We're bidding for a county education authority's tender: a small four-wheel robot car with a gripper arm, sold as a kit that 12- to 15-year-olds build and then drive by handheld radio control. About 1,000 kits a year, all identical, with single spare parts on offer for five years. The lowest bid that complies wins, so I want it under €60 to make, controller included. We have the usual kit maker's shop: 3D printers, a small mill and lathe, a laser cutter, a router, a soldering and packing bench. Outside we can call on moulders, sheet-metal and turning firms, board makers and parts catalogues.

It works indoors on lino and short carpet, so leave 15 mm clear underneath, and it has to turn round inside a 450 mm maze lane with the arm drawn in. The arm must take a block from the floor, 60 mm tall, 30 mm wide and 40 g, in front of the car or at either side. Sometimes the load is a cup of beads, so it mustn't tip more than 10 degrees at any height. Half an hour of driving per charge, please.

The lessons are written for the Uno R3 board, so that's fixed: 68.6 x 53.3 mm, four 3.2 mm holes, 2.54 mm pin pitch. Parked with its arm drawn in, the car goes into a shelf bay 350 long, 200 wide and 260 high. The whole kit, controller included, stays under 1.2 kg. One switch must stop everything, and batteries put in backwards must do no harm. Children will build it with screwdrivers and small spanners, take it apart and build it again, so no glue.

# The design

**What the block and the cup ask for**

The block sets the arm. It stands 60 mm tall, so the jaws must come down to about 50 mm, and they must do so ahead and at both sides. The cup means that the gripper keeps its slope while the arm rises. The 450 mm lane rules the drive, and €60 at 1,000 kits rules how the pieces are made.

**Turning in the lane**

Steered front wheels need linkages and a turning circle wider than the lane. I fix all four wheels and run the two sides at different speeds, so the car turns about its middle. With the arm drawn in, the jaw tips are about 186 mm from that middle, which gives a circle of about 375 mm.

The price is scrub. The car without its gamepad may weigh up to about 0.93 kg, or 9.5 N with the payload. At a friction of 0.6, each wheel needs 0.6 × 9.5/4 × 56.5/64 = 1.26 N, or 0.042 N m at 33 mm radius. A 1:48 gear motor stalls at 0.078 N m, on half-spent cells too, but is good for only 0.02 steadily. Turns are therefore short efforts. Straight ahead, 200 rpm on 66 mm wheels gives 0.69 m/s.

The motors could lie between the decks, which would drop the arm by some 25 mm. But the mounts would then shut them in until the loaded upper deck came off. I hang them under the lower deck instead. Two T-shaped mounts drop through the deck for each motor, and two M3 x 30 screws clamp the gearbox between them. The mounts are the lowest point, 19 mm above the floor. The cost is a high arm, with its shoulder 140 mm up.

**Flat pieces**

The structure has 28 different shapes. Moulding tools at even €2,000 a shape would put €56 on each of the first year's kits. I cut everything from one 3 mm sheet by laser. A broken piece is then one more cut from the same file, which also answers the five years of spares. Black cast acrylic cuts cleanly and needs no finishing. The two decks weigh about 175 g in acrylic and would weigh about 395 g in aluminium of the same thickness, which would use up the mass allowance. Acrylic is brittle, so a dropped car may lose a piece.

Laser-cut sheet asks for flat outlines only. Tabs go into slots 0.2 mm larger, with their corners rounded to lead in. At the turret's side walls and the upper arm's web, an M3 screw enters a T-shaped slot and pulls on a trapped nut. That needs no glue and comes apart again. Moving links lie in layers 3.2 mm apart.

**Keeping the cup upright**

A fifth servo at the wrist could level the gripper. About 58 g of links and gripper hang beyond the elbow, plus 40 g of payload. With the upper arm level that is 0.098 × 9.81 × 0.080 = 0.077 N m, and the upper arm itself brings it to about 0.085. I rate the metal-geared micro servo at 0.09, half its stall torque. Another 13 g servo out there adds 0.010. The links that it saves would give most of that back, but it costs far more than two rods and a plate of acrylic. A servo at the elbow would also put the forearm's own moment, about 0.07 N m, on the shoulder, which breaks the limit.

So both arm servos sit on the turret, and parallelograms with 80 mm long sides do the rest. The elbow servo turns a 35 mm crank, and a rod passes its angle to the forearm's tail. With the forearm level it carries about 0.07 N m. Two more rods, joined by a plate at the elbow, hold the gripper at a constant 5 degrees nose down. Their short sides stand at 155 and 56 degrees, which keeps them at least 20 degrees from dead centre over the whole travel. The controller must also keep upper arm and forearm 20 to 155 degrees apart (145 at most with the forearm plumb), or links collide.

Why 80 mm: with the upper arm level and the forearm plumb, the wrist is 60 mm up and the jaws' undersides are 44. At 70 mm they would be at 54 and barely catch a 60 mm block.

**Turret**

The turret swings 90 degrees each way. Its floor is bolted to a four-armed horn on a servo under the base plate. A separate thrust ring would spare the servo, but it adds parts and cost. With the arm stretched, payload and gripper give 9.81 × (0.04 × 0.21 + 0.04 × 0.175) = 0.15 N m, and the links about 0.03 more. The servo's own output bearing takes all of it. That it lasts isn't shown: it has to be run under load, and the thrust ring must come in if it wears. The car must not be lifted by its arm.

The right upper-arm beam is screwed to the shoulder servo's horn. The left one turns on a screw in a small inner support, and a web ties the two together. Each turret servo's ears are clamped between a plate and a collar.

**Jaws**

The fourth servo stands upside down on the gripper. It moves the right jaw through a 20 mm crank and a 22 mm link, and eleven-tooth gears cut into the jaws make the left one mirror it. When shut, the link passes 19.8 mm from the servo's axis and 7.3 from the jaw's pivot. Rated torque then gives 0.09 × 7.3/19.8 = 0.033 N m, shared by two jaws: 0.64 N each at the heels of the serrations, 26 mm out. At a friction of 0.4 that holds 52 g. At the very tips it holds 40 g with nothing to spare, until the servo goes toward stall.

Wrist and jaws turn on brass sleeves. The other pivots are plain M3 screws with lock nuts backed off slightly.

**Supply and wiring**

Two protected 18650 cells give 7.4 V and 2.2 Ah. Our own shield plugs on to the Uno. It carries a resettable fuse and two MOSFETs back to back: they block reversed cells, and the push switch works their gates, so that small switch cuts off everything that the cells feed. Two DRV8833 drivers, each with two MOSFET bridges, run the wheels, and a 5 V converter feeds the servos. At an estimated 45 K/W the older L293 would reach about 90 °C driving (1.4 W) and 140 °C in an endless turn (2.5 W), and on an open board that burns fingers. At 0.36 ohm and 1 A a motor, 2 × 1² × 0.36 = 0.72 W warms a DRV8833 by some 32 K even when both its motors are held at stall. It drops hardly any voltage, so the program holds the motors to 6 V. But it doesn't shut off by its own heat at stall, as an L293 would, so how long a motor bears its 6 W there is to be tested.

The servo plugs have 5 V on the middle pin, so a turned plug can't reverse a servo's supply. The radio lead has a keyed plug that fits none of the open pins. The turret's leads hang in loops with about 20 mm to spare beyond a quarter turn.

Servos, motors, wheels, gamepad and receiver are catalogue parts.

**Building and mending**

Motors and standoffs go on the lower deck, then the loaded upper deck. Base plate, turret floor, inner support and cross plates follow, then the right side with its beam and levelling rod, the left beam, and the left side with its crank and drive rod. Forearms and elbow plate come next. The gripper is built apart, with the wrist rod on its lug, and pinned on at the wrist. Boards, leads, wheels and cells come last. With the arm leaned forward, a driver reaches the turret horn's centre screw. Once the cable tie is released and the arm's leads are unplugged, the whole arm lifts off.

**Check against the brief**

- Block 60 tall, 30 wide: met. The jaws come down to 44 mm and open to about 38 between the fingers' inner knees. The brief gives no width for the cup, so the buyer must be asked whether it fits. Anything under about 50 mm tall is out of reach, which is the price of the hanging motors.
- Either side: met on paper. With the forearm plumb, a gripper screw passes the right front tyre by only about 1.5 mm. The controller must hold the forearm 15 degrees further out, which puts the gripper 8 mm outside the tyre and the jaws at 47; this is to be tested.
- 40 g: not shown at the shoulder, since 0.085 of 0.09 N m is too little margin on an estimated rating. The servo's steady torque is to be tested, and a stronger servo fitted if it falls short. On the 30 mm block the link's lever on the jaw grows to 10.5 mm, so the heels press with 0.9 N each and hold about 70 g. A thin thing held at the very tips has no margin.
- Tip under 10 degrees: 5 by geometry, but not shown with play. A pivot's two holes together let it shift 0.2 mm, which can add a degree where the wrist rod's lever shrinks to 10 mm, so closer holes may be needed. Play in the pivots is to be added up and tested, and so is how far a load gripped off its centre swings between the jaws.
- Lane 450: met in size, about 375. Turning on carpet with half-spent cells is to be tested, since it takes the motors well past their steady torque. The program must limit each turn to what they bear, or stronger motors go in.
- Clearance 15: met, 19.
- Shelf bay: met only while the servos hold the arm in, about 300 x 154 x 220. A parked car is switched off, and a catch for its arm isn't in the model yet. Where the arm comes to rest when switched off is to be tested.
- Half an hour: 2.2 Ah at 1.7 A running is 1.3 h; met on paper, to be tested with much turning.
- Mass under 1.2 kg: met at about 1.05 kg, the sum of the parts' separate weights. The specified 950 g is too low; to be confirmed on the scales.
- Uno R3, no glue: met. Single stop switch, reversed cells: answered by the planned circuit, but the shield is modelled without its chips and tracks, so the circuit has to be drawn and tried with reversed cells.
- Screwdrivers and spanners only: met. The right lug's inner face lies 8.2 mm from the gripper's middle and the servo's side 6.1, so the head of the wrist rod's screw has 2.1 mm. The other M3 heads, 2.4 high, would foul the servo, and a button head takes a hex key. A slotted pan head, 1.8 high, leaves 0.3. A releasable cable tie bundles the leads and opens by its thumb tab, where a common one would be used up at each rebuild.
- Spares for five years: met for the cut pieces, missed so far for the bought parts. These are common types, but their supply isn't ours to promise. Before bidding we must get five years' supply in writing or plan a stock of spares, whose size and cost have to be worked out.
- €60: not costed; every part has to be priced for 1,000 kits before we bid. One sheet thickness, no moulding tools, one servo type and catalogue parts serve it.

One more weak spot: with the arm out and loaded, I estimate that about 0.27 g tips the car on its nose. The controller must therefore ramp speed, in code that isn't shown yet. Full speed to rest in 0.5 s is 0.14 g, and a reversal should take two such ramps. This is to be tested. The arm also sags when switched off, since the servos have no brakes. That stays open: the stop switch lets a raised arm drop, and a spring or brake must hold it.

design.py (build123d, millimetres) builds the pieces and their assembly, and ends with product, the parts list, where each made piece names the folder of its shop programs. Its other words: bodies: what moves as one, the first standing still; joins: how the copies of a body hold; joints: a tree, each at 0 in the pose drawn; loose: taken away before the rest moves; loops: pins that close a linkage; couples: gears, screws, belts and cables; rolls: how it runs on the floor; cables: drawn only; order: each copy with the way it comes from, and how far; show: about six seconds of the product at work; along: threaded on before the wire is fixed; beside: lies by the product; in_place: wound, tied or threaded where it sits; yearly: how many are made in a year; spec: the ratings, loads, sizes and flows of such a product; drives: what moves each axis; tools: tool points with their payload. Part 1 of 3:

FILE: design.py
"""Four-wheel kit car with a four-servo parallel-link arm, its electronics and its gamepad."""

import functools
import math

from build123d import *


# ---- Sheet and fasteners
SHEET = 3  # black cast acrylic, gauged to 0.1 either way: all flat pieces
PLAY = 0.2  # in slots, and between links that move on each other
LAYER = SHEET + PLAY
M3_HOLE, M25_HOLE, M2_HOLE = 3.2, 2.7, 2.2
NUT_AF, NUT_H, THIN_NUT_H = 5.5, 2.4, 1.5  # ISO 4032 and ISO 4035 M3
NUT_SEAT, T_SLOT_DEPTH = 2.2, 5.8  # a trapped nut's place, from the plate's edge
TAB_R = 1  # the corners of a tab lead it into its slot
EASED = 0.1  # a pivot's lock nut is backed off by this
WASHER_D, WASHER_T = 6, 0.5  # ISO 7092 M3, under the head of the right wrist screw
PCB = 1.6
PITCH = 2.54

# ---- Wheels: the stock 66 x 26 wheel for TT gear motors
TYRE_D, TYRE_W, TYRE_WALL, TYRE_SHOULDER = 66, 26, 2, 4
TYRE_STRETCH = 0.6  # the beads are stretched on to the rim by this
TREAD_DEPTH, TREAD_BLOCKS, TREAD_GAP, TREAD_STAGGER = 0.6, 48, 1.2, 1.2  # gap and stagger in degrees
TREAD_GROOVE, TREAD_ROW, TREAD_ROWS = 0.7, 4, 3
RIM_D, FLANGE_T, HUB_ROUND = 53.5, 1.2, 0.6
BARREL_D, HUB_WALL = 49.6, 1.8
SPOKES, SPOKE_SUNK, SPOKE_T, SPOKE_TIP, SPOKE_ROOT_R, WINDOW_R = 5, 3, 2.2, 5, 11.5, 21.5
RIM_LIP, RIM_STEP, DIMPLE_D, DIMPLE_R = 1.5, 0.8, 1.2, (13, 18)
DISH_D, DISH_DEPTH, CAP_D, CAP_SUNK = 17, 3, 10, 1
BOSS_D, BOSS_CORE_D, SHAFT_TIGHT = 8.6, 3.4, 0.05
RIB_R, RIB_CRUSH = 0.5, 0.1  # two ribs in the hub's socket are crushed by the shaft, each by this
WHEELBASE, WHEEL_FACE_Y = 113, 77
AXLE_Z = TYRE_D / 2
WHEEL_TURNS = (5, 0, 0, 0)  # where the spokes stand

# ---- TT gear motor 1:48
TT_W, TT_T, TT_NOSE, TT_TAIL, TT_END, TT_LUG = 22.5, 18.8, 11.3, 26.3, 53, 14.3
TT_SHAFT, TT_FLAT, TT_OUT = 5.4, 3.7, 9
TT_HOLE_X, TT_HOLE_PITCH, TT_TAG_X, TT_TAG_Z, TT_TAG_PITCH = 20.5, 17.5, 48, 9.2, 8
MOTOR_FACE_Y = 43.5  # the gearbox's outer face
MOUNT_W, MOUNT_HEAD_W, MOUNT_HEAD_H, MOUNT_DROP = 12, 18, 4, 25
MOUNT_SETTING = 0.6  # the gearbox is pushed up to the deck before its screws are tightened
MOUNT_X = WHEELBASE / 2 - TT_HOLE_X
MOUNT_Y = (MOTOR_FACE_Y + SHEET / 2, MOTOR_FACE_Y - TT_T - SHEET / 2)
BOSS_L = WHEEL_FACE_Y - MOTOR_FACE_Y - 1
SOCKET_DEPTH = TT_OUT - 1

# ---- Decks
DECK_TAIL_X, DECK_NOSE_X, NOSE_START_X = -114, 138.5, 104.5
DECK_HALF, NOTCH_HALF = 63.5, 50
EAR_X, TAB_HALF, NOTCH_END_X = -92.5, 18, 94
POST_L = 25
DECK_POSTS = [(x, side * y) for x, y in ((-104, 57), (0, 53), (92, 43)) for side in (-1, 1)]
LOWER_Z = AXLE_Z + TT_W / 2
UPPER_Z = LOWER_Z + SHEET + POST_L
DECK_TOP = UPPER_Z + SHEET
NOSE_RING_X, NOSE_RING_R, NOSE_RING_FROM, NOSE_RING_STEP = 62, 72.5, 17, 5.5
NUT_WINDOW = (24, 10)  # a spanner reaches the motor's upper nut through it
WIRE_WAY, WIRE_WAY_SIZE = (13, -2), (10, 24)
SPARE_D = 3
SPARE_HOLES = [(133, 0), (133, 5.5), (127, 23.5), (120, 12), (119.5, 17.5), (111, 29), (112, 48.5), (104, 56), (110, 54.5), (84, 45.5), (78, 45), (79, 33.5),
               (8, 58), (8, 52), (24, 45), (27, 36), (26, 17), (21, 25), (11, 25), (-104, 46), (-61, 45), (-22, 38)]  # each has its mirror image
SPARE_LARGE = [(127, 15.5)]
SPARE_SLOTS = [(107.5, 36, 12, 0), (103.5, 43, 11, 0), (103, 49, 9, 0), (88, 15, 16, 0), (79, 4.5, 14, 0), (0, 45.5, 8, 0), (-109, 45.5, 10, 90),
               (-85, 31, 11, 90), (-55, 27, 9, 0), (-76, 42.5, 9, 0), (55, 12, 20, 90), (-20, 12, 14, 90), (-65, 10, 12, 90)]  # x, y, length, angle

# ---- Cells, controller, shield, meter, receiver
HOLDER_X, HOLDER_L, HOLDER_W, HOLDER_H, HOLDER_SIDE_H, HOLDER_FLOOR = -92, 77, 41, 20, 18, 1.5
CELL_D, CELL_L, CELL_PITCH = 18.4, 68, 20  # 18650 cells with their protection boards
CRADLE_H = 0.5  # lifts the cells off the screws' heads
CELL_Z = HOLDER_FLOOR + CRADLE_H + CELL_D / 2
CELL_SEAT = HOLDER_L / 2 - 2.6  # where a cell's button bears
CONTACT_T, SPRING_WIRE, SPRING_SQUEEZE = 0.4, 0.7, 0.5
HOLDER_HOLES, SUNK_HEAD_D, HOLDER_SCREW_L = [(-18, -10), (18, 10)], 5.6, 10  # the 2 x 18650 holder's countersunk holes
UNO_AT, UNO_POST_L = (-50.3, 20.1), 20
UNO_OUTLINE = [(0, 0), (66, 0), (66, 2.5), (68.6, 5.1), (68.6, 37.8), (66, 40.4), (66, 51.8), (64.5, 53.3), (0, 53.3)]  # Arduino Uno R3
UNO_HOLES = [(13.97, 2.54), (15.24, 50.8), (66.04, 7.62), (66.04, 35.56)]  # Arduino Uno R3
UNO_STRIPS = [(27.94, 2.54, 8), (50.8, 2.54, 6), (18.8, 50.8, 10), (45.72, 50.8, 8)]  # first pin and count, Arduino Uno R3
SOCKET_H, BAR_H, PIN, PIN_OUT, PIN_TAIL, PIN_HOLE = 8.5, 2.5, 0.64, 6, 3, 1
STACK_BAR_H = 2 * BAR_H  # double bars keep the shield's solder tails 1 above the Uno's jack and USB socket
JACK_H, JACK_AXIS = 11, 6.5  # DC-005 supply jack, 5.5 x 2.1
CONTACT_GRIP = 0.04  # a socket's contacts are this much closer than its pin
SHIELD_OUTLINE = [(4, 0), (68.6, 0), (68.6, 39), (66, 40.5), (66, 53.3), (4, 53.3)]
MOTOR_SOCKETS = [(u, v) for u in (46.5, 53.7) for v in (30.7, 39.3)]
XH_PITCH, XH_H, XH_PLUG_H = 2.5, 7, 9.5  # JST XH
POWER_SOCKET, VH_PITCH, VH_HOLE, VH_PLUG_H = (63, 10.5), 3.96, 1.7, 11.5  # JST VH
SERVO_HEADERS = [(60, 23.5, 90), (13.5, 21.5, 0), (13.5, 25.5, 0), (13.5, 29.5, 0)]  # turret, gripper, shoulder, elbow
RADIO_HEADER = (14.5, 35)
DF_PITCH, DF_HOLE, DF_PLUG_H = 2, 0.8, 9.5  # Hirose DF11: keyed, and fits none of the shield's open pins
PLUG_H = 14
SWITCH_AT, SWITCH_PINS, SWITCH_HOLE = (9, 4.5), 5, 1.3
TERMINAL_AT, TERMINAL_PITCH, TERMINAL_HOLE = (7.5, 13.5), 3.5, 1.2
METER_AT, METER_HOLES, METER_POST_L, METER_PCB = (2.5, 45.5), 29, 12, 1.2
ADAPTER_AT, ADAPTER_W, ADAPTER_FRONT, SPACER_D, SPACER_L = (59.5, -46.5), 36, -14.5, 6, 3
ADAPTER_REAR, ADAPTER_CORNER = 12, 6  # a strip with cut corners behind the port carries the screws and the socket
ADAPTER_HOLES = [(-10.5, 8), (10.5, 8)]
ADAPTER_SPARE, ADAPTER_LUG = (1, -12.2), (1, -8.3)
ADAPTER_HEADER = (2, 8.3)
RECEIVER_AT, RECEIVER_W, RECEIVER_T, RECEIVER_H, RECEIVER_R = (0, -0.8), 42, 12.5, 36, 4  # on the adapter
PORT_W, PORT_T, PORT_H = 39.5, 10.5, 16.5
PORT_PINS = [10.8 * group + 3.2 * k for group in (-1, 0, 1) for k in (-1, 0, 1)]  # solder tails of the PlayStation controller port
RECEIVER_TOP = PCB + PORT_H + RECEIVER_H
RECEIVER_LAMPS = [(RECEIVER_AT[0] + x, RECEIVER_AT[1] + 1.5) for x in (-4.5, 4.5)]
TIE_AT, TIE_TILT, TIE_BUNDLE = (0, 8, 144), 35, 7.5

# ---- MG90S servo: the ears' underside is z = 0, the output is the z axis
SERVO_L, SERVO_W, SERVO_AX = 22.8, 12.2, 6.1
SERVO_EARS, EAR_T, EAR_PITCH = 32.3, 2.4, 27.8
SERVO_UP, SERVO_DOWN, COVER_TOP, LEAD_Z = 6.8, 18.5, 10.8, -13.5
SPLINE_D, SPLINE_TEETH, SPLINE_TOP = 4.8, 21, 13.8
SERVO_MID = SERVO_AX - SERVO_L / 2
SERVO_WINDOW = (SERVO_L + 0.3, SERVO_W + 0.3)
CASE_SCREWS, CASE_SCREW_HEAD = [(SERVO_MID + i * 9.6, j * 4.3) for i in (-1, 1) for j in (-1, 1)], (2.4, 0.7)
CASE_SCREW_D, CASE_SCREW_L = 1, 18  # through floor and middle into the lid
HORN_HUB, HORN_T, HORN_REACH, HORN_SCREW_R = 7.2, 1.5, 16.5, 13
HORN_SEAT = EAR_T + 3 * LAYER + SHEET  # the underside of the horn's arm
HORN_TOP = HORN_SEAT + HORN_T
COLLAR_SIZE, COLLAR_R, COLLAR_SCREW = (39, 30), 12, 10.5
EAR_SPACER_L = 2  # thinner than any ear (2.2 to 2.6): the lock nuts set the clamp, and the spacers only stop a collar before it cracks

# ---- Arm, in the turret's frame: on the base plate, x forward
ARM_X, BASE_POSTS, BASE_RIM = 100, (43, 49.5), 4.5
BASE_TOP = DECK_TOP + POST_L + SHEET
TURRET_HALF = 25.5
SIDE_REAR, SIDE_FRONT, SIDE_BOTTOM, SIDE_TOP, SIDE_EAR_R = -37.5, 23, 4.8, 49.5, 5
SIDE_WIRE_WAY = (-25, 35.5)
CROSS_X = (-32.5, 18.5)
CROSS_BOTTOM, CROSS_TOP, CROSS_FOOT, CROSS_TAB = 7, 24, 4, 4.5
CROSS_SCREW_Z = (CROSS_BOTTOM + CROSS_TOP) / 2
FLOOR_HALF, FLOOR_TAB = 16.5, 16
FLOOR_Z = HORN_TOP - EAR_T - SHEET
CROSS_ARMS, CROSS_TURN = 4, 45  # the turret's horn
SUPPORT_TAB = (16.3, 21.5)
SUPPORT_REAR, SUPPORT_FOOT = 3, (6.5, 12.5)  # the support stands in the floor, ahead of the driver's way to the horn's centre screw
SHOULDER = Vector(7.5, 36.5)
LINK_L, CRANK_L = 80, 35
LEVEL_L, LEVEL_ANGLE = 40, 155  # short side of the upper arm's levelling parallelogram
WRIST_L, WRIST_ANGLE = 20, 56  # short side of the forearm's
WRIST_SLEEVE_D, WRIST_SLEEVE_L = 4, (10, 6.5)  # right and left, through forearm and lug: screw and nut are drawn tight on the brass and load no acrylic
ROD_W, EYE_R, BEAM_ROOT_R, BEAM_TIP_R = 6, 4, 6.5, 5
WEB_FROM, WEB_TO, WEB_SCREW, WEB_TABS, WEB_TAB_L = 18, 58, 35, (24, 50), 8
WEB_WIRE_WAY = 25.5
# Right-hand faces of the layers across the turret
Y_RODS = -TURRET_HALF + LAYER
Y_ELBOW_PLATE = Y_RODS + LAYER
Y_RIGHT_BEAM = Y_ELBOW_PLATE + LAYER
Y_CRANK = -Y_RIGHT_BEAM - SHEET
Y_DRIVE_ROD = Y_CRANK - LAYER
Y_LEFT_FOREARM = Y_DRIVE_ROD - LAYER
Y_LEFT_BEAM = Y_LEFT_FOREARM - LAYER
Y_SUPPORT = Y_LEFT_BEAM - LAYER
WEB_W = Y_LEFT_BEAM - Y_RIGHT_BEAM - SHEET

# ---- Gripper, in its own frame: on the wrist's axis, midway between its lugs
Y_WRIST_SPACER = Y_RODS + LAYER
Y_RIGHT_LUG, Y_LEFT_LUG = Y_WRIST_SPACER + SHEET, Y_LEFT_FOREARM - LAYER
GRIP_Y = (Y_RIGHT_LUG + Y_LEFT_LUG + SHEET) / 2
GRIP_HALF = GRIP_Y - Y_RIGHT_LUG
GRIP_DIP = 5  # the parallelograms keep the jaws pointing so far down, at every height
GRIP_SERVO_X, GRIP_EAR_Z = 5, -2
GRIP_PLATE_Z = GRIP_EAR_Z - EAR_T - SHEET
GRIP_FRONT_X, GRIP_FRONT_HALF, GRIP_CORNER_R = 26.5, 13, 3
GRIP_WAIST_X, GRIP_REAR_SCREW, GRIP_RIM = 1, (-19, 7.5), 3.5  # the plates' tails pass between the forearms
LUG_R, LUG_FRONT = -GRIP_EAR_Z + EAR_T, 15.5
LUG_TAB, LUG_NOTCH_X, LUG_LIP = (3.5, 13), 5.5, (8, 3.6)
JAW_X, JAW_MODULE, JAW_TEETH, JAW_BACKLASH = 22.5, 1.5, 11, 0.2
JAW_Y = JAW_MODULE * JAW_TEETH / 2
FINGER_W, FINGER_KNEES, FINGER_HEEL, FINGER_TIP = 8, (20, 21.5), 26, 34  # knees: inside, outside
SERRATIONS, SERRATION_DEPTH = 5, 0.9
JAW_SLEEVE_D, JAW_SLEEVE_L, JAW_WASHER_D = 6, 3.3, 8  # a jaw turns on a sleeve whose end is as wide as a washer
JAW_PIN_R, JAW_PIN_ANGLE = 12.5, -21
JAW_LINK_L = 22
JAW_CRANK_L, JAW_WIDEST = 20, 43

# ---- Pose
YAW, UPPER_ARM_ANGLE, FOREARM_ANGLE, JAW_OPEN = -28, 120.5, -9, 17.5
UPPER_ARM_RANGE, FOREARM_RANGE, YAW_RANGE = (0, 135), (-90, 25), (-90, 90)  # at their lowest the jaws are 44 above the floor
FOLD_RANGE = (20, 155)  # how far the upper arm may stand above the forearm (145 above a plumb one)

# ---- Gamepad, in its own frame: on the floor between its two key discs, y toward the shoulder keys
PAD_AT, PAD_TURN, PAD_WALL = (144.5, -56), 51, 1.8
DISC_X, DISC_R, DISC_TOP = 45.5, 23, 41
POD_AT, POD_R, POD_BORE = (23, -21), 15.2, 11
BRIDGE_Y, BRIDGE_TOP = (-22.5, 17), 36
SHOULDER_KEYS_Y, SHOULDER_HALF, SHOULDER_TOP = 28.5, 12, 38.5
PAD_SEAM_Z, PAD_SEAM_SLOPE, PAD_BOARD_Z = 23, 8.5, 25
HANDLE_TURN = 20.5
HANDLE_ROWS = [(-16, 8, 19, 8), (-11, 16, 19.5, 15), (-2, 20.5, 20, 18), (12, 22, 19.5, 18), (26, 20.8, 17.3, 16.3), (40, 19, 14.7, 14.5), (50, 17.4, 13.1, 13),
               (57, 15.2, 12.5, 11.4), (62.5, 11.4, 12.2, 8.5), (65.8, 6.2, 12, 4.7), (67, 1.5, 12, 1.1)]  # along the handle: half width, middle height, half height
KEY_D, KEY_SPREAD, ARROW_SPREAD, STICK_TOP, STICK_D = 10.5, (12.5, 10.5), 8.5, 55.5, 20

UP = (Align.CENTER, Align.CENTER, Align.MIN)
DOWN = (Align.CENTER, Align.CENTER, Align.MAX)
SIDES = (-1, 1)


# ======== Plane geometry

def polar(length, degrees):
    return Vector(length * math.cos(math.radians(degrees)), length * math.sin(math.radians(degrees)))


def heading(vector):
    return math.degrees(math.atan2(vector.Y, vector.X))


def meet(a, reach_a, b, reach_b):
    """The point that lies reach_a from a and reach_b from b, to the right of the line from a to b."""
    span = (b - a).length
    return a + polar(reach_a, heading(b - a) - math.degrees(math.acos((reach_a ** 2 + span ** 2 - reach_b ** 2) / (2 * reach_a * span))))


def tapered_bar(a, radius_a, b, radius_b):
    """Two round ends and their common tangents."""
    a, b = Vector(a), Vector(b)
    along, splay = heading(b - a), math.degrees(math.acos((radius_a - radius_b) / (b - a).length))
    with BuildSketch() as bar:
        with BuildLine():
            rear = ThreePointArc(*(a + polar(radius_a, along + turn) for turn in (splay, 180, -splay)))
            front = ThreePointArc(*(b + polar(radius_b, along + turn) for turn in (-splay, 0, splay)))
            Line(rear @ 1, front @ 0)
            Line(front @ 1, rear @ 0)
        make_face()
    return bar.sketch


def outline(points, radius=0):
    """A polygon, its points counter-clockwise, with rounded corners."""
    with BuildSketch() as shape:
        Polygon(*points, align=None)
        if radius:
            fillet(shape.vertices(), radius)
    return shape.sketch


def span(x0, x1, y0, y1, radius=0):
    return outline([(x0, y0), (x1, y0), (x1, y1), (x0, y1)], radius)


def t_slot():
    """Room for an M3 screw and its trapped nut: it enters the edge at the origin and runs along +x."""
    with BuildSketch() as slot:
        add(span(-1, T_SLOT_DEPTH, -M3_HOLE / 2, M3_HOLE / 2))
        add(span(NUT_SEAT, NUT_SEAT + NUT_H + PLAY, -(NUT_AF + PLAY) / 2, (NUT_AF + PLAY) / 2))
    return slot.sketch


def holes(places, diameter):
    with BuildSketch() as pattern:
        with Locations(*places):
            Circle(diameter / 2)
    return pattern.sketch


def row(count, pitch):
    return [(k - (count - 1) / 2) * pitch for k in range(count)]


# ======== Pivots and frames

ELBOW = SHOULDER + polar(LINK_L, UPPER_ARM_ANGLE)
WRIST = ELBOW + polar(LINK_L, FOREARM_ANGLE)
CRANK_PIN, TAIL_PIN = (p - polar(CRANK_L, FOREARM_ANGLE) for p in (SHOULDER, ELBOW))
LEVEL_FOOT, LEVEL_HEAD = (p + polar(LEVEL_L, LEVEL_ANGLE) for p in (SHOULDER, ELBOW))
WRIST_ROD_REAR, WRIST_ROD_FRONT = (p + polar(WRIST_L, WRIST_ANGLE) for p in (ELBOW, WRIST))
GRIP_SHAFT = Vector(GRIP_SERVO_X, 0)
GRIP_SCREWS = [(x, side * y) for x, y in ((JAW_X, JAW_Y), GRIP_REAR_SCREW) for side in SIDES]


def jaw_pin(opening):
    return Vector(JAW_X, -JAW_Y) + polar(JAW_PIN_R, JAW_PIN_ANGLE - opening)


def jaw_crank_pin(opening):
    return meet(GRIP_SHAFT, JAW_CRANK_L, jaw_pin(opening), JAW_LINK_L)


def jaw_crank_angle(opening):
    return heading(jaw_crank_pin(opening) - GRIP_SHAFT)


CAR = Location()
BASE = Location((ARM_X, 0, BASE_TOP))
TURRET = BASE * Rot(0, 0, YAW)
GRIP = TURRET * Pos(WRIST.X, GRIP_Y, WRIST.Y) * Rot(0, GRIP_DIP, 0)
HOLDER = Location((HOLDER_X, 0, DECK_TOP), (0, 0, 90))
UNO = Location((*UNO_AT, DECK_TOP + UNO_POST_L), (0, 0, -90))
SHIELD = UNO * Pos(0, 0, PCB + SOCKET_H + STACK_BAR_H)
METER = Location((*METER_AT, DECK_TOP + METER_POST_L))
ADAPTER = Location((*ADAPTER_AT, DECK_TOP + SPACER_L))
TIE = Location(TIE_AT, (0, TIE_TILT, 0))
PAD = Location((*PAD_AT, 0), (0, 0, PAD_TURN))


def point(frame, *at):
    return (frame * Pos(*at)).position


def plan(frame, places):
    return [(p.X, p.Y) for p in (point(frame, *at) for at in places)]


ARM_POSTS = [(ARM_X + i * BASE_POSTS[0] / 2, j * BASE_POSTS[1] / 2) for i in SIDES for j in SIDES]
UNO_POSTS = plan(UNO, UNO_HOLES)
METER_POSTS = plan(METER, [(x, 0) for x in row(2, METER_HOLES)])
HOLDER_SCREWS = plan(HOLDER, HOLDER_HOLES)
ADAPTER_SCREWS = plan(ADAPTER, ADAPTER_HOLES)


# ======== Chassis

def deck_blank():
    """Outline and perforation that both decks share."""
    half = [(NOSE_START_X, DECK_HALF), (NOTCH_END_X, DECK_HALF), (NOTCH_END_X, NOTCH_HALF), (TAB_HALF, NOTCH_HALF), (TAB_HALF, DECK_HALF), (-TAB_HALF, DECK_HALF),
            (-TAB_HALF, NOTCH_HALF), (EAR_X, NOTCH_HALF), (EAR_X, DECK_HALF), (DECK_TAIL_X, DECK_HALF)]
    ring = [tuple(Vector(NOSE_RING_X, 0) + polar(NOSE_RING_R, NOSE_RING_FROM + k * NOSE_RING_STEP))[:2] for k in range(5)]
    both = lambda places: sorted({(x, side * y) for x, y in places for side in SIDES})
    with BuildSketch() as blank:
        with BuildLine():
            Polyline(*half, *[(x, -y) for x, y in reversed(half)])
            ThreePointArc((NOSE_START_X, -DECK_HALF), (DECK_NOSE_X, 0), (NOSE_START_X, DECK_HALF))
        make_face()
        fillet(blank.vertices(), 1.5)
        add(holes(DECK_POSTS, M3_HOLE), mode=Mode.SUBTRACT)
        add(holes(both(SPARE_HOLES + ring), SPARE_D), mode=Mode.SUBTRACT)
        add(holes(both(SPARE_LARGE), 1.5 * SPARE_D), mode=Mode.SUBTRACT)
        for x, y, length, angle in SPARE_SLOTS:
            with Locations((x, -y), (x, y)):
                SlotOverall(length, SPARE_D, rotation=angle, mode=Mode.SUBTRACT)
        with Locations(WIRE_WAY):
            RectangleRounded(*WIRE_WAY_SIZE, 3, mode=Mode.SUBTRACT)
    return blank.sketch


def make_lower_deck():
    outer, inner = MOUNT_Y
    with BuildPart() as deck:
        with BuildSketch():
            add(deck_blank())
            for x in (-MOUNT_X, MOUNT_X):
                for side in SIDES:
                    with Locations((x, side * outer), (x, side * inner)):
                        Rectangle(MOUNT_W + PLAY, LAYER, mode=Mode.SUBTRACT)
                    with Locations((x, side * (outer + 4))):
                        Rectangle(6.6, 10, mode=Mode.SUBTRACT)  # room for the upper screw's head
                    with Locations((x, side * (inner - 6))):
                        RectangleRounded(*NUT_WINDOW, 1, mode=Mode.SUBTRACT)
            with Locations(*[(ARM_X + 17, y) for y in row(2, BASE_POSTS[1])]):
                SlotOverall(10, SPARE_D, mode=Mode.SUBTRACT)
        extrude(amount=SHEET)
    return deck.part


def make_upper_deck():
    with BuildPart() as deck:
        with BuildSketch():
            add(deck_blank())
            add(holes(ARM_POSTS + METER_POSTS + HOLDER_SCREWS + ADAPTER_SCREWS, M3_HOLE), mode=Mode.SUBTRACT)
            add(holes(UNO_POSTS, M25_HOLE), mode=Mode.SUBTRACT)
        extrude(amount=SHEET)
    return deck.part


def make_motor_mount():
    """A T that hangs in the lower deck; the origin is on the deck's underside."""
    with BuildPart() as mount:
        with BuildSketch():
            add(span(-MOUNT_W / 2, MOUNT_W / 2, -MOUNT_DROP, SHEET + 2, 1.5))
            add(span(-MOUNT_HEAD_W / 2, MOUNT_HEAD_W / 2, SHEET, SHEET + MOUNT_HEAD_H, 1))
            with Locations(*[(0, y - TT_W / 2) for y in row(2, TT_HOLE_PITCH)]):
                SlotCenterToCenter(MOUNT_SETTING, M3_HOLE, rotation=90, mode=Mode.SUBTRACT)  # TT gear motor
        extrude(amount=SHEET)
    return mount.part


def flatted(diameter, across_flats):
    with BuildSketch() as section:
        Circle(diameter / 2)
        Rectangle(across_flats, 2 * diameter, mode=Mode.INTERSECT)
    return section.sketch


def hub_window():
    """The opening between two spokes, on +x."""
    half = 180 / SPOKES - math.degrees(SPOKE_TIP / 2 / WINDOW_R)
    with BuildSketch() as window:
        with BuildLine():
            rim = ThreePointArc(*(polar(WINDOW_R, turn) for turn in (-half, 0, half)))
            Polyline(rim @ 1, (SPOKE_ROOT_R, 1.8), (SPOKE_ROOT_R, -1.8), rim @ 0)
        make_face()
        fillet(window.vertices(), 1)
    return window.sketch


@functools.cache
def make_wheel_hub():
    """The outer face is z = 0; the boss points to -z."""
    rim, barrel, bore = RIM_D / 2, BARREL_D / 2, BARREL_D / 2 - HUB_WALL
    face, back, cap = -SPOKE_SUNK, -SPOKE_SUNK - SPOKE_T, -SPOKE_SUNK - CAP_SUNK
    with BuildPart() as hub:
        with BuildSketch(Plane.XZ) as section:
            Polygon((0, cap), (0, cap - SPOKE_T), (BOSS_CORE_D / 2 - 0.2, cap - SPOKE_T), (BOSS_CORE_D / 2, SOCKET_DEPTH - BOSS_L), (BOSS_CORE_D / 2, -BOSS_L), (BOSS_D / 2 - 0.3, -BOSS_L),
                    (BOSS_D / 2 + 0.1, back - DISH_DEPTH), (DISH_D / 2 + 0.5, back - DISH_DEPTH), (DISH_D / 2 + 2, back), (bore - 0.1, back), (bore + 0.3, -TYRE_W),
                    (rim, -TYRE_W), (rim, FLANGE_T - TYRE_W), (barrel, FLANGE_T - TYRE_W), (barrel, -FLANGE_T), (rim, -FLANGE_T), (rim, -0.5), (rim - 0.5, 0),
                    (rim - RIM_LIP, 0), (rim - RIM_LIP - 0.3, -RIM_STEP), (bore + 0.4, -RIM_STEP), (bore, -RIM_STEP - 0.4), (bore - 0.2, face),
                    (DISH_D / 2, face), (DISH_D / 2 - 1.5, face - DISH_DEPTH), (CAP_D / 2, face - DISH_DEPTH),
                    (CAP_D / 2 - 0.8, cap), align=None)
            fillet(section.vertices().filter_by(lambda v: BOSS_CORE_D < v.X < bore and back - DISH_DEPTH - 0.1 < v.Y < face + 0.1), HUB_ROUND)
        revolve(axis=Axis.Z)
        with BuildSketch(Plane.XY.offset(face)):
            with PolarLocations(0, SPOKES):
                add(hub_window())
        extrude(amount=-SPOKE_T, mode=Mode.SUBTRACT)
        with BuildSketch(Plane.XY.offset(face)):
            for radius in DIMPLE_R:
                with PolarLocations(radius, SPOKES, 180 / SPOKES):
                    Circle(DIMPLE_D / 2)
        extrude(amount=-0.4, mode=Mode.SUBTRACT)
        with BuildSketch(Plane.XY.offset(-BOSS_L)):
            add(flatted(TT_SHAFT + RIB_CRUSH, TT_FLAT - SHAFT_TIGHT))  # a TT gear motor's shaft
            add(holes([(0, side * (TT_SHAFT / 2 - RIB_CRUSH + RIB_R)) for side in SIDES], 2 * RIB_R), mode=Mode.SUBTRACT)
        extrude(amount=SOCKET_DEPTH, mode=Mode.SUBTRACT)
        with Locations((0, 0, -BOSS_L)):
            Cone(TT_SHAFT / 2 + 0.4, TT_FLAT / 2 - 0.1, 1.2, align=UP, mode=Mode.SUBTRACT)  # lead-in
    return hub.part


def tyre_section(less):
    """Half the tyre's outside, so much under the tread's top: x is the radius."""
    with BuildSketch() as section:
        add(span(RIM_D / 2 + 0.1, TYRE_D / 2 - less, less - TYRE_W / 2, TYRE_W / 2 - less))
        fillet(section.vertices().group_by(Axis.X)[-1], TYRE_SHOULDER - less)
    return section.sketch


def tread_block(k, side):
    """One block of the row k, counted from the middle groove; the last row runs over the shoulder."""
    near = k * TREAD_ROW + TREAD_GROOVE / 2
    far = near + TREAD_ROW - TREAD_GROOVE if k < TREAD_ROWS - 1 else TYRE_W
    with BuildPart() as block:
        with BuildSketch(Plane.XZ):
            add(tyre_section(0))
            add(tyre_section(2 * TREAD_DEPTH), mode=Mode.SUBTRACT)
            add(span(TYRE_D / 2 - TYRE_SHOULDER, TYRE_D, *sorted((side * near, side * far))), mode=Mode.INTERSECT)
        revolve(axis=Axis.Z, revolution_arc=360 / TREAD_BLOCKS - TREAD_GAP)
    return block.part.rotate(Axis.Z, k * TREAD_STAGGER + 0.4)


@functools.cache
def make_tyre():
    radius, half, bead = TYRE_D / 2, TYRE_W / 2, BARREL_D / 2 - TYRE_STRETCH
    room = half - FLANGE_T - TYRE_WALL
    blocks = [tread_block(k, side) for k in range(TREAD_ROWS) for side in SIDES]
    with BuildPart() as tyre:
        with BuildSketch(Plane.XZ):
            add(tyre_section(TREAD_DEPTH))
            add(span(RIM_D / 2 + 0.1, radius - TYRE_SHOULDER, -half, half))  # smooth side walls
            add(span(bead, RIM_D / 2 + 1, FLANGE_T - half, half - FLANGE_T))  # beads
            add(span(bead - 3, radius - TREAD_DEPTH - TYRE_WALL, -room, room, 2), mode=Mode.SUBTRACT)
        revolve(axis=Axis.Z)
        with PolarLocations(0, TREAD_BLOCKS):
            add(blocks)
    return tyre.part


# ======== Arm base and turret

def servo_window():
    """Clears an MG90S case; the origin is the output's axis."""
    return span(SERVO_MID - SERVO_WINDOW[0] / 2, SERVO_MID + SERVO_WINDOW[0] / 2, -SERVO_WINDOW[1] / 2, SERVO_WINDOW[1] / 2)


def servo_seat():
    """The window and the holes of the collar's screws."""
    with BuildSketch() as openings:
        add(servo_window())
        add(holes([(SERVO_MID, y) for y in row(2, 2 * COLLAR_SCREW)], M3_HOLE))
    return openings.sketch


def lead_notch():
    """Lets the lead pass when a plate is slipped over the case."""
    return span(SERVO_AX - 1, SERVO_AX + 1.8, -2, 2)


def make_servo_collar():
    with BuildPart() as collar:
        with BuildSketch():
            with Locations((SERVO_MID, 0)):
                RectangleRounded(*COLLAR_SIZE, COLLAR_R)
            add(servo_seat(), mode=Mode.SUBTRACT)
            add(lead_notch(), mode=Mode.SUBTRACT)
        extrude(amount=SHEET)
    return collar.part


def make_base_plate():
    with BuildPart() as plate:
        with BuildSketch():
            RectangleRounded(*(pitch + 2 * BASE_RIM for pitch in BASE_POSTS), 3)
            with GridLocations(*BASE_POSTS, 2, 2):
                Circle(M3_HOLE / 2, mode=Mode.SUBTRACT)
            add(servo_seat(), rotation=180, mode=Mode.SUBTRACT)
        extrude(amount=SHEET)
    return plate.part


def make_turret_floor():
    rear, front = CROSS_X
    with BuildPart() as floor:
        with BuildSketch():
            add(span(rear + SHEET / 2, front - SHEET / 2, -FLOOR_HALF, FLOOR_HALF, 1))
            add(span(rear - SHEET / 2, front + SHEET / 2, -FLOOR_TAB / 2, FLOOR_TAB / 2, TAB_R))
            with Locations((sum(SUPPORT_FOOT) / 2, Y_SUPPORT + SHEET / 2)):
                Rectangle(SUPPORT_FOOT[1] - SUPPORT_FOOT[0] + PLAY, LAYER, mode=Mode.SUBTRACT)
            Circle(2.75, mode=Mode.SUBTRACT)  # reaches the horn's centre screw
            with PolarLocations(HORN_SCREW_R, CROSS_ARMS, CROSS_TURN):
                Circle(M2_HOLE / 2, mode=Mode.SUBTRACT)
        extrude(amount=SHEET)
    return floor.part


def cross_tabs():
    return [(CROSS_BOTTOM, CROSS_BOTTOM + CROSS_TAB), (CROSS_TOP - CROSS_TAB, CROSS_TOP)]


def make_cross_plate():
    """x runs across the turret, y up."""
    half = TURRET_HALF - SHEET
    with BuildPart() as plate:
        with BuildSketch():
            Polygon((-half, CROSS_FOOT), (-15, CROSS_FOOT), (-11, CROSS_BOTTOM), (11, CROSS_BOTTOM), (15, CROSS_FOOT), (half, CROSS_FOOT), (half, CROSS_TOP), (-half, CROSS_TOP), align=None)
            for low, high in cross_tabs():
                add(span(-TURRET_HALF, TURRET_HALF, low, high, TAB_R))
            with Locations(Location((-half, CROSS_SCREW_Z)), Location((half, CROSS_SCREW_Z), 180)):
                add(t_slot(), mode=Mode.SUBTRACT)
            with Locations((0, FLOOR_Z + SHEET / 2)):
                Rectangle(FLOOR_TAB + PLAY, LAYER, mode=Mode.SUBTRACT)
            with Locations((Y_SUPPORT + SHEET / 2, sum(SUPPORT_TAB) / 2)):
                Rectangle(LAYER, SUPPORT_TAB[1] - SUPPORT_TAB[0] + PLAY, mode=Mode.SUBTRACT)
        extrude(amount=SHEET)
    return plate.part


def make_side_plate():
    with BuildPart() as plate:
        with BuildSketch():
            add(outline([(SIDE_REAR, SIDE_BOTTOM), (SIDE_FRONT, SIDE_BOTTOM), (SIDE_FRONT, SIDE_TOP), (-14, SIDE_TOP + 4),
                         LEVEL_FOOT + polar(SIDE_EAR_R, 72), LEVEL_FOOT + polar(SIDE_EAR_R, 150), (SIDE_REAR, SIDE_TOP - 3)], 1.5))
            with Locations(LEVEL_FOOT):
                Circle(SIDE_EAR_R + 0.1)
                Circle(M3_HOLE / 2, mode=Mode.SUBTRACT)
            with Locations(SHOULDER):
                add(servo_seat(), mode=Mode.SUBTRACT)
            for x in CROSS_X:
                with Locations(*[(x, (low + high) / 2) for low, high in cross_tabs()]):
                    Rectangle(LAYER, CROSS_TAB + PLAY, mode=Mode.SUBTRACT)
            add(holes([(x, CROSS_SCREW_Z) for x in CROSS_X], M3_HOLE), mode=Mode.SUBTRACT)
            with Locations(SIDE_WIRE_WAY):
                RectangleRounded(4, 9, 1, mode=Mode.SUBTRACT)  # a servo plug passes
        extrude(amount=SHEET)
    return plate.part


def make_inner_support():
    """One tab stands in the turret's floor; the front cross plate locks the other."""
    front, foot = CROSS_X[1] - SHEET / 2, FLOOR_Z + SHEET
    with BuildPart() as support:
        with BuildSketch():
            Polygon((SUPPORT_REAR, foot), (front, foot), (front, CROSS_TOP), SHOULDER + polar(BEAM_TIP_R, 20), (SUPPORT_REAR, SHOULDER.Y), align=None)
            add(span(front - SHEET, front + SHEET, *SUPPORT_TAB, TAB_R))
            add(span(*SUPPORT_FOOT, FLOOR_Z, foot + SHEET, TAB_R))
            with Locations(SHOULDER):
                Circle(BEAM_TIP_R + 0.1)
                Circle(M3_HOLE / 2, mode=Mode.SUBTRACT)
        extrude(amount=SHEET)
    return support.part


# ======== Links: each runs along +x from its first pivot

def horn_holes():
    with BuildSketch() as pattern:
        Circle((HORN_HUB + PLAY) / 2)
        add(holes([(HORN_SCREW_R, 0)], M2_HOLE))
    return pattern.sketch


def beam_blank():
    with BuildSketch() as blank:
        add(tapered_bar((0, 0), BEAM_ROOT_R, (LINK_L, 0), BEAM_TIP_R))
        add(holes([(WEB_SCREW, 0), (LINK_L, 0)], M3_HOLE), mode=Mode.SUBTRACT)
        with Locations(*[(x, 0) for x in WEB_TABS]):
            Rectangle(WEB_TAB_L + PLAY, LAYER, mode=Mode.SUBTRACT)
    return blank.sketch


def make_right_beam():
    with BuildPart() as beam:
        with BuildSketch():
            add(beam_blank())
            add(horn_holes(), mode=Mode.SUBTRACT)
        extrude(amount=SHEET)
    return beam.part


def make_left_beam():
    with BuildPart() as beam:
        with BuildSketch():
            add(beam_blank())
            Circle(M3_HOLE / 2, mode=Mode.SUBTRACT)
        extrude(amount=SHEET)
    return beam.part


def make_arm_web():
    with BuildPart() as web:
        with BuildSketch():
            add(span(WEB_FROM, WEB_TO, -WEB_W / 2, WEB_W / 2, 0.5))
            with Locations(*[(x, 0) for x in WEB_TABS]):
                RectangleRounded(WEB_TAB_L, WEB_W + 2 * SHEET, TAB_R)
            with Locations(Location((WEB_SCREW, -WEB_W / 2), 90), Location((WEB_SCREW, WEB_W / 2), -90)):
                add(t_slot(), mode=Mode.SUBTRACT)
            with Locations((WEB_WIRE_WAY, 0), (WEB_TABS[1], 0)):
                RectangleRounded(4.5, 9, 1, mode=Mode.SUBTRACT)  # a servo plug passes
        extrude(amount=SHEET)
    return web.part


def lever(length):
    with BuildPart() as crank:
        with BuildSketch():
            add(tapered_bar((0, 0), BEAM_ROOT_R, (length, 0), EYE_R))
            add(horn_holes(), mode=Mode.SUBTRACT)
            add(holes([(length, 0)], M3_HOLE), mode=Mode.SUBTRACT)
        extrude(amount=SHEET)
    return crank.part


def make_elbow_crank():
    return lever(CRANK_L)


def make_jaw_crank():
    return lever(JAW_CRANK_L)


def rod_blank(length):
    """A waist between two eyes."""
    with BuildSketch() as blank:
        add(span(0, length, -ROD_W / 2, ROD_W / 2))
        add(holes([(0, 0), (length, 0)], 2 * EYE_R))
        fillet(blank.vertices().filter_by(lambda v: abs(abs(v.Y) - ROD_W / 2) < 0.01), 6)
        add(holes([(0, 0), (length, 0)], M3_HOLE), mode=Mode.SUBTRACT)
    return blank.sketch


def rod(length):
    with BuildPart() as link:
        with BuildSketch():
            add(rod_blank(length))
        extrude(amount=SHEET)
    return link.part


def make_rod():
    return rod(LINK_L)


def make_jaw_link():
    return rod(JAW_LINK_L)


def make_elbow_plate():
    """Three round lobes joined by hollow arcs; the origin is the elbow."""
    lobes = [(Vector(0, 0), BEAM_ROOT_R), (polar(WRIST_L, WRIST_ANGLE), EYE_R), (polar(LEVEL_L, LEVEL_ANGLE), EYE_R)]
    hollows = (60, 150, 55)
    with BuildPart() as plate:
        with BuildSketch():
            with BuildLine():
                ends = []
                for (a, radius_a), (b, radius_b), hollow in zip(lobes, lobes[1:] + lobes[:1], hollows):
                    centre = meet(a, radius_a + hollow, b, radius_b + hollow)
                    ends.append([centre + (p - centre).normalized() * hollow for p in (a, (a + b) / 2, b)])
                    ThreePointArc(*ends[-1])
                middle = sum((p for p, _ in lobes), Vector()) / 3
                for k, (p, radius) in enumerate(lobes):
                    ThreePointArc(ends[k - 1][2], p + (p - middle).normalized() * radius, ends[k][0])
            make_face()
            add(holes([p for p, _ in lobes], M3_HOLE), mode=Mode.SUBTRACT)
        extrude(amount=SHEET)
    return plate.part


def make_right_forearm():
    with BuildPart() as forearm:
        with BuildSketch() as shape:
            add(tapered_bar((0, 0), EYE_R, (LINK_L, 0), EYE_R))
            Circle(BEAM_ROOT_R)
            fillet(shape.vertices().filter_by(lambda v: 0 < v.X < BEAM_ROOT_R - 0.5), 10)
            add(holes([(0, 0)], M3_HOLE), mode=Mode.SUBTRACT)
            add(holes([(LINK_L, 0)], WRIST_SLEEVE_D + PLAY), mode=Mode.SUBTRACT)
        extrude(amount=SHEET)
    return forearm.part


def make_left_forearm():
    with BuildPart() as forearm:
        with BuildSketch() as shape:
            add(tapered_bar((-CRANK_L, 0), EYE_R, (LINK_L, 0), EYE_R))
            Circle(BEAM_TIP_R + 0.5)
            fillet(shape.vertices().filter_by(lambda v: abs(v.X) < BEAM_TIP_R), 10)
            add(holes([(-CRANK_L, 0), (0, 0)], M3_HOLE), mode=Mode.SUBTRACT)
            add(holes([(LINK_L, 0)], WRIST_SLEEVE_D + PLAY), mode=Mode.SUBTRACT)
        extrude(amount=SHEET)
    return forearm.part


# ======== Gripper

def grip_blank():
    rear_x, rear_y = GRIP_REAR_SCREW
    with BuildSketch() as blank:
        add(span(GRIP_WAIST_X, GRIP_FRONT_X, -GRIP_FRONT_HALF, GRIP_FRONT_HALF, GRIP_CORNER_R))
        add(span(rear_x - GRIP_RIM, JAW_X, -rear_y - GRIP_RIM, rear_y + GRIP_RIM, GRIP_RIM))
        add(holes(GRIP_SCREWS, M3_HOLE), mode=Mode.SUBTRACT)
        with Locations(GRIP_SHAFT):
            add(servo_window(), mode=Mode.SUBTRACT)
    return blank.sketch


def make_gripper_floor():
    with BuildPart() as plate:
        with BuildSketch():
            add(grip_blank())
            with Locations(*[(sum(LUG_TAB) / 2, side * (GRIP_HALF - SHEET / 2)) for side in SIDES]):
                Rectangle(LUG_TAB[1] - LUG_TAB[0] + PLAY, LAYER, mode=Mode.SUBTRACT)
        extrude(amount=SHEET)
    return plate.part


def ear_clamp(end):
    """The front (1) or rear (-1) of the two forks that clamp the servo's ears."""
    with BuildSketch() as fork:
        add(grip_blank())
        for side in SIDES:
            add(span(-LUG_R - PLAY, LUG_NOTCH_X + PLAY, *sorted((side * (GRIP_HALF - SHEET - PLAY / 2), side * 2 * GRIP_HALF))), mode=Mode.SUBTRACT)
        add(span(*sorted((end * (NUT_AF + PLAY) / 2, end * 2 * JAW_X)), -2 * GRIP_HALF, 2 * GRIP_HALF), mode=Mode.INTERSECT)  # the forks' tips hold the wrist's nuts
    return fork.sketch


def make_front_clamp():
    with BuildPart() as plate:
        with BuildSketch():
            add(ear_clamp(1))
            with Locations(GRIP_SHAFT):
                add(lead_notch(), mode=Mode.SUBTRACT)
        extrude(amount=SHEET)
    return plate.part


def make_rear_clamp():
    with BuildPart() as plate:
        with BuildSketch():
            add(ear_clamp(-1))
        extrude(amount=SHEET)
    return plate.part


def wrist_lug(ear):
    """Its tab stands in the gripper's floor, and the front clamp lies in its notch. The ear carries the wrist rod's pivot."""
    notch_low, lip_x, lean = GRIP_EAR_Z - PLAY / 2, LUG_LIP[0], WRIST_ANGLE + GRIP_DIP
    with BuildPart() as lug:
        with BuildSketch():
            if ear:
                add(rod_blank(WRIST_L), rotation=lean)
                Polygon((0, 0), (lip_x, 0), (lip_x, lip_x * math.tan(math.radians(lean))), align=None)  # the lip runs up into the ear
            else:
                add(span(0, lip_x, notch_low, LUG_LIP[1], TAB_R))
            Circle(LUG_R)
            add(span(0, LUG_FRONT, -LUG_R, 0))
            add(span(*LUG_TAB, GRIP_PLATE_Z, notch_low, TAB_R))
            add(span(LUG_NOTCH_X, LUG_FRONT + 1, notch_low, notch_low + LAYER), mode=Mode.SUBTRACT)
            Circle((WRIST_SLEEVE_D + PLAY) / 2, mode=Mode.SUBTRACT)
        extrude(amount=SHEET)
    return lug.part


def make_right_lug():
    return wrist_lug(True)


def make_left_lug():
    return wrist_lug(False)


def make_rod_spacer():
    """Between the wrist rod and the lug's ear."""
    return make_ring(M3_HOLE, 2 * EYE_R, SHEET)


def make_wrist_spacer():
    """Between the right forearm and its lug."""
    return make_ring(WRIST_SLEEVE_D + PLAY, 2 * EYE_R, SHEET)


def jaw_gear(first_tooth):
    """Involute teeth, 20 degrees, with shortened tips; each flank is one arc."""
    base, root, tip = JAW_Y * math.cos(math.radians(20)), JAW_Y - 1.2 * JAW_MODULE, JAW_Y + 0.9 * JAW_MODULE
    involute = lambda r: math.degrees(math.tan(math.acos(base / r)) - math.acos(base / r))
    half = lambda r: 90 / JAW_TEETH - math.degrees(JAW_BACKLASH / 4 / JAW_Y) + involute(JAW_Y) - involute(r)
    with BuildSketch() as gear:
        with BuildLine():
            for k in range(JAW_TEETH):
                at = first_tooth + k * 360 / JAW_TEETH
                rise, fall = ([polar(r, at + side * half(r)) for r in (base, (JAW_Y + tip) / 2 - 0.3, tip)] for side in SIDES)
                Line(polar(root, at - half(base)), rise[0])
                ThreePointArc(*rise)
                Line(rise[2], fall[2])
                ThreePointArc(*fall[::-1])
                Polyline(fall[0], polar(root, at + half(base)), polar(root, at + 360 / JAW_TEETH - half(base)))
        make_face()
    return gear.sketch


def finger(side):
    """A shut jaw's finger: the tips of its serrations lie on the gripper's middle plane."""
    step, edge = (FINGER_TIP - FINGER_HEEL) / (SERRATIONS - 1), 0.05 - JAW_Y
    teeth = [(FINGER_HEEL + k * step / 2, edge + SERRATION_DEPTH * (k % 2)) for k in range(2 * SERRATIONS - 1)]
    inside, outside = FINGER_KNEES
    points = [(0, -FINGER_W / 2), (inside, -FINGER_W / 2), *teeth, (FINGER_TIP + step / 4, edge + SERRATION_DEPTH), (outside, FINGER_W / 2), (0, FINGER_W / 2)]
    return outline([(x, side * y) for x, y in points][::side])


def make_left_jaw():
    with BuildPart() as jaw:
        with BuildSketch():
            add(jaw_gear(-90))
            add(finger(1))
            Circle((JAW_SLEEVE_D + PLAY) / 2, mode=Mode.SUBTRACT)
        extrude(amount=SHEET)
    return jaw.part


def make_right_jaw():
    pin = polar(JAW_PIN_R, JAW_PIN_ANGLE)
    with BuildPart() as jaw:
        with BuildSketch():
            add(jaw_gear(90 + 180 / JAW_TEETH))
            add(finger(-1))
            add(tapered_bar((0, 0), JAW_Y - 1.5, pin, EYE_R))
            add(holes([pin], M3_HOLE), mode=Mode.SUBTRACT)
            Circle((JAW_SLEEVE_D + PLAY) / 2, mode=Mode.SUBTRACT)
        extrude(amount=SHEET)
    return jaw.part


# ======== Circuit boards, bare

def uno_pins():
    return [(u + k * PITCH, v) for u, v, count in UNO_STRIPS for k in range(count)]


def spare_pads():
    """A second row of holes inside the digital pins, for the user's wires."""
    return [(u, v - PITCH) for u, v in uno_pins() if v == UNO_STRIPS[-1][1]]


def seat(at):
    """A part's place on its board: its middle and, if it is turned, its angle."""
    return Location((*at[:2], 0), (0, 0, at[2] if len(at) > 2 else 0))


def pins_at(at, columns, rows=1, pitch=PITCH):
    return plan(seat(at), [(x, y) for x in row(columns, pitch) for y in row(rows, pitch)])


def make_shield():
    with BuildPart() as board:
        with BuildSketch():
            add(outline(SHIELD_OUTLINE, 1))
            small = uno_pins() + spare_pads() + [p for at in SERVO_HEADERS for p in pins_at(at, 3)] + [p for at in MOTOR_SOCKETS for p in pins_at(at, 1, 2, XH_PITCH)]
            add(holes(small, PIN_HOLE), mode=Mode.SUBTRACT)
            add(holes(pins_at(RADIO_HEADER, 3, 2, DF_PITCH), DF_HOLE), mode=Mode.SUBTRACT)
            add(holes(pins_at(POWER_SOCKET, 1, 2, VH_PITCH), VH_HOLE), mode=Mode.SUBTRACT)
            add(holes(pins_at(SWITCH_AT, 1, 2, SWITCH_PINS), SWITCH_HOLE), mode=Mode.SUBTRACT)
            add(holes(pins_at(TERMINAL_AT, 1, 2, TERMINAL_PITCH), TERMINAL_HOLE), mode=Mode.SUBTRACT)
        extrude(amount=PCB)
    return board.part


def port_pins():
    return [(RECEIVER_AT[0] + x, RECEIVER_AT[1]) for x in PORT_PINS]

def make_receiver_adapter():
    half = [(ADAPTER_W / 2, ADAPTER_FRONT), (ADAPTER_W / 2, ADAPTER_REAR - ADAPTER_CORNER), (ADAPTER_W / 2 - ADAPTER_CORNER, ADAPTER_REAR)]
    with BuildPart() as board:
        with BuildSketch():
            add(outline(half + [(-x, y) for x, y in reversed(half)], 0.5))
            add(holes(ADAPTER_HOLES, M3_HOLE), mode=Mode.SUBTRACT)
            add(holes([ADAPTER_LUG, ADAPTER_SPARE], M2_HOLE), mode=Mode.SUBTRACT)
            add(holes(port_pins(), PIN_HOLE), mode=Mode.SUBTRACT)
            add(holes(pins_at(ADAPTER_HEADER, 3, 2, DF_PITCH), DF_HOLE), mode=Mode.SUBTRACT)
        extrude(amount=PCB)
    return board.part


# ======== Bought: fasteners

@functools.cache
def make_screw(d, length):
    """ISO 7045."""
    head_d, head_h = {2: (4, 1.6), 2.5: (5, 2.1), 3: (5.6, 2.4)}[d]
    tip = 0.12 * d
    with BuildPart() as screw:
        with BuildSketch(Plane.XZ):
            with BuildLine():
                Polyline((0.29 * head_d, head_h), (0, head_h), (0, -length), (d / 2 - tip, -length), (d / 2, tip - length), (d / 2, 0), (head_d / 2, 0), (head_d / 2, 0.42 * head_h))
                TangentArc((head_d / 2, 0.42 * head_h), (0.29 * head_d, head_h), tangent=(-0.15, 1))
            make_face()
        revolve(axis=Axis.Z)
        with Locations((0, 0, head_h)):
            for turn in (0, 90):
                Box(0.52 * head_d, 0.13 * head_d, 0.6 * head_h, rotation=(0, 0, turn), align=DOWN, mode=Mode.SUBTRACT)
    return screw.part


def make_slotted_screw(length):
    """ISO 1580 M3."""
    head_r, head_h, crown_r, rim_h, tip = 2.8, 1.8, 1.7, 0.7, 0.36
    with BuildPart() as screw:
        with BuildSketch(Plane.XZ):
            with BuildLine():
                Polyline((crown_r, head_h), (0, head_h), (0, -length), (1.5 - tip, -length), (1.5, tip - length), (1.5, 0), (head_r, 0), (head_r, rim_h))
                TangentArc((head_r, rim_h), (crown_r, head_h), tangent=(-0.15, 1))
            make_face()
        revolve(axis=Axis.Z)
        with Locations((0, 0, head_h)):
            Box(2 * head_r + 1, 0.8, 0.7, align=DOWN, mode=Mode.SUBTRACT)
    return screw.part


def make_holder_screw():
    """ISO 7046 M3."""
    with BuildPart() as screw:
        Cylinder(1.5, HOLDER_SCREW_L, align=DOWN)
        Cone(1.5, SUNK_HEAD_D / 2, SUNK_HEAD_D / 2 - 1.5, align=DOWN)
        for turn in (0, 90):
            Box(2.9, 0.7, 1.2, rotation=(0, 0, turn), align=DOWN, mode=Mode.SUBTRACT)
    return screw.part


def hexagon(across_flats, height, turn=0):
    with BuildPart() as bar:
        Cylinder(0.59 * across_flats, height, align=UP)
        chamfer(bar.edges().filter_by(GeomType.CIRCLE), 0.08 * across_flats)
        with BuildSketch():
            RegularPolygon(across_flats / 2, 6, major_radius=False, rotation=turn)
        extrude(amount=height, mode=Mode.INTERSECT)
    return bar.part


def make_nut(height):
    """ISO 4032 or ISO 4035 M3."""
    with BuildPart() as nut:
        add(hexagon(NUT_AF, height))
        Cylinder(1.5, height, align=UP, mode=Mode.SUBTRACT)
    return nut.part


def make_lock_nut(d):
    """ISO 10511."""
    across_flats, body, height = {2: (4, 1.6, 2.2), 3: (NUT_AF, NUT_H, 4)}[d]
    with BuildPart() as nut:
        add(hexagon(across_flats, body))
        Cylinder(0.475 * across_flats, height, align=UP)
        fillet(nut.edges().group_by(Axis.Z)[-1], 0.09 * across_flats)
        Cylinder(d / 2, height, align=UP, mode=Mode.SUBTRACT)
    return nut.part


def thread_depth(length):
    return min(8, length / 2)


def make_standoff(d, length):
    with BuildPart() as standoff:
        add(hexagon({2.5: 5, 3: NUT_AF}[d], length, 30))
        with Locations((0, 0, 0), (0, 0, length - thread_depth(length))):
            Cylinder(d / 2, thread_depth(length), align=UP, mode=Mode.SUBTRACT)
    return standoff.part


def make_ring(bore, outside, length):
    """A spacer, sleeve or washer."""
    with BuildPart() as ring:
        Cylinder(outside / 2, length, align=UP)
        Hole(bore / 2)
    return ring.part


def make_cable_tie():
    with BuildPart() as tie:
        with BuildSketch(Plane.YZ):
            Circle(TIE_BUNDLE / 2 + 1)
            Circle(TIE_BUNDLE / 2, mode=Mode.SUBTRACT)
        extrude(amount=1.25, both=True)
        with Locations((0, 0, TIE_BUNDLE / 2 + 0.3)):
            Box(4.7, 5, 3.6, align=UP)
        fillet(tie.faces().sort_by(Axis.Z)[-1].edges(), 0.8)
        with Locations((0, 3.25, TIE_BUNDLE / 2 + 1.6)):
            Box(2.5, 2.5, 0.8)  # thumb tab that releases it
    return tie.part


# ======== Bought: drives

def tt_can():
    with BuildSketch() as section:
        Circle(10.1)
        Rectangle(21, 15.1, mode=Mode.INTERSECT)
    return section.sketch


def make_gearbox():
    """The shaft is the z axis, the wheel is on +z, the motor lies at -x."""
    with BuildPart() as box:
        with BuildSketch() as shape:
            add(span(-TT_TAIL, TT_NOSE, -TT_W / 2, TT_W / 2))
            fillet(shape.vertices().group_by(Axis.X)[-1], 5)
        extrude(amount=TT_T)
        with Locations((-TT_TAIL - 5, 0, TT_T / 2)):
            Box(10, TT_W, 17.4)  # cradle of the motor
        with BuildSketch(Plane((-TT_TAIL, 0, TT_T / 2), (0, 1, 0), (1, 0, 0))):
            add(tt_can())
        extrude(amount=-10, mode=Mode.SUBTRACT)
        with BuildSketch(Plane.XY.offset(TT_T / 2)):
            add(tapered_bar((TT_NOSE - 1, 0), 2.7, (TT_LUG, 0), 2.7))
            add(holes([(TT_LUG, 0)], 3), mode=Mode.SUBTRACT)
        extrude(amount=1.5, both=True)
        with Locations((0, 0, TT_T)):
            Cylinder(4.5, 0.8)  # ring round the shaft
        with Locations((-11, 0, 0)):
            Cylinder(2, 2, align=DOWN)  # locating peg
        with Locations(*[(-TT_HOLE_X, y, TT_T) for y in row(2, TT_HOLE_PITCH)]):
            Hole(1.55)
        Hole(TT_SHAFT / 2 + 0.1)
    return box.part


def make_motor_can():
    with BuildPart() as motor:
        with BuildSketch(Plane((-TT_TAIL, 0, TT_T / 2), (0, 1, 0), (1, 0, 0))):
            add(tt_can())
        extrude(amount=TT_TAIL + 2 - TT_END)
        with Locations(Location((2 - TT_END, 0, TT_T / 2), (0, -90, 0))):
            Cylinder(5, 1, align=UP)  # rear bearing
        with Locations(*[(-TT_TAG_X, y, TT_T / 2 - TT_TAG_Z + 1) for y in row(2, TT_TAG_PITCH)]):
            Box(0.4, 2.2, 2)  # solder tags
    return motor.part


def make_motor_strap():
    with BuildPart() as strap:
        with BuildSketch(Plane.XY.offset(TT_T / 2)):
            add(span(-TT_END, -TT_TAIL - 10, -11, 11))
            add(span(1 - TT_END, 0, -10.1, 10.1), mode=Mode.SUBTRACT)
        extrude(amount=2.7, both=True)
    return strap.part


def make_motor_shaft():
    with BuildPart() as shaft:
        with BuildSketch(Plane.XY.offset(-TT_OUT)):
            add(flatted(TT_SHAFT, TT_FLAT))
        extrude(amount=TT_T + 2 * TT_OUT)
        with Locations((0, 0, TT_T / 2)):
            Cylinder(TT_SHAFT / 2, TT_T - 1)  # round in its bearings
    return shaft.part


def make_servo_case():
    with BuildPart() as case:
        with BuildSketch(Plane.XY.offset(-SERVO_DOWN)):
            with Locations((SERVO_MID, 0)):
                RectangleRounded(SERVO_L, SERVO_W, 0.6)
        extrude(amount=SERVO_DOWN + SERVO_UP)
        for z in (LEAD_Z + 1, -1.5):  # seams between floor, middle and lid
            with BuildSketch(Plane.XY.offset(z)):
                with Locations((SERVO_MID, 0)):
                    Rectangle(SERVO_L + 1, SERVO_W + 1)
                    Rectangle(SERVO_L - 0.5, SERVO_W - 0.5, mode=Mode.SUBTRACT)
            extrude(amount=0.25, mode=Mode.SUBTRACT)
        with BuildSketch():
            with Locations((SERVO_MID, 0)):
                RectangleRounded(SERVO_EARS, SERVO_W, 1)
                with GridLocations(EAR_PITCH, 0, 2, 1):
                    Circle(1, mode=Mode.SUBTRACT)
        extrude(amount=EAR_T)
        with BuildSketch(Plane.XY.offset(SERVO_UP)):
            Circle(5.8)
            add(holes([(-6.6, 0)], 5.6))
        extrude(amount=COVER_TOP - SERVO_UP)  # gear covers
        with Locations((0, 0, COVER_TOP)):
            Cylinder(SPLINE_D / 2 + 0.05, 4, align=DOWN, mode=Mode.SUBTRACT)
        with Locations(*[(x, y, -SERVO_DOWN) for x, y in CASE_SCREWS]):
            Cylinder(CASE_SCREW_HEAD[0] / 2, CASE_SCREW_HEAD[1] + 0.1, align=UP, mode=Mode.SUBTRACT)
            Cylinder(CASE_SCREW_D / 2, CASE_SCREW_HEAD[1] + CASE_SCREW_L + 1, align=UP, mode=Mode.SUBTRACT)
    return case.part
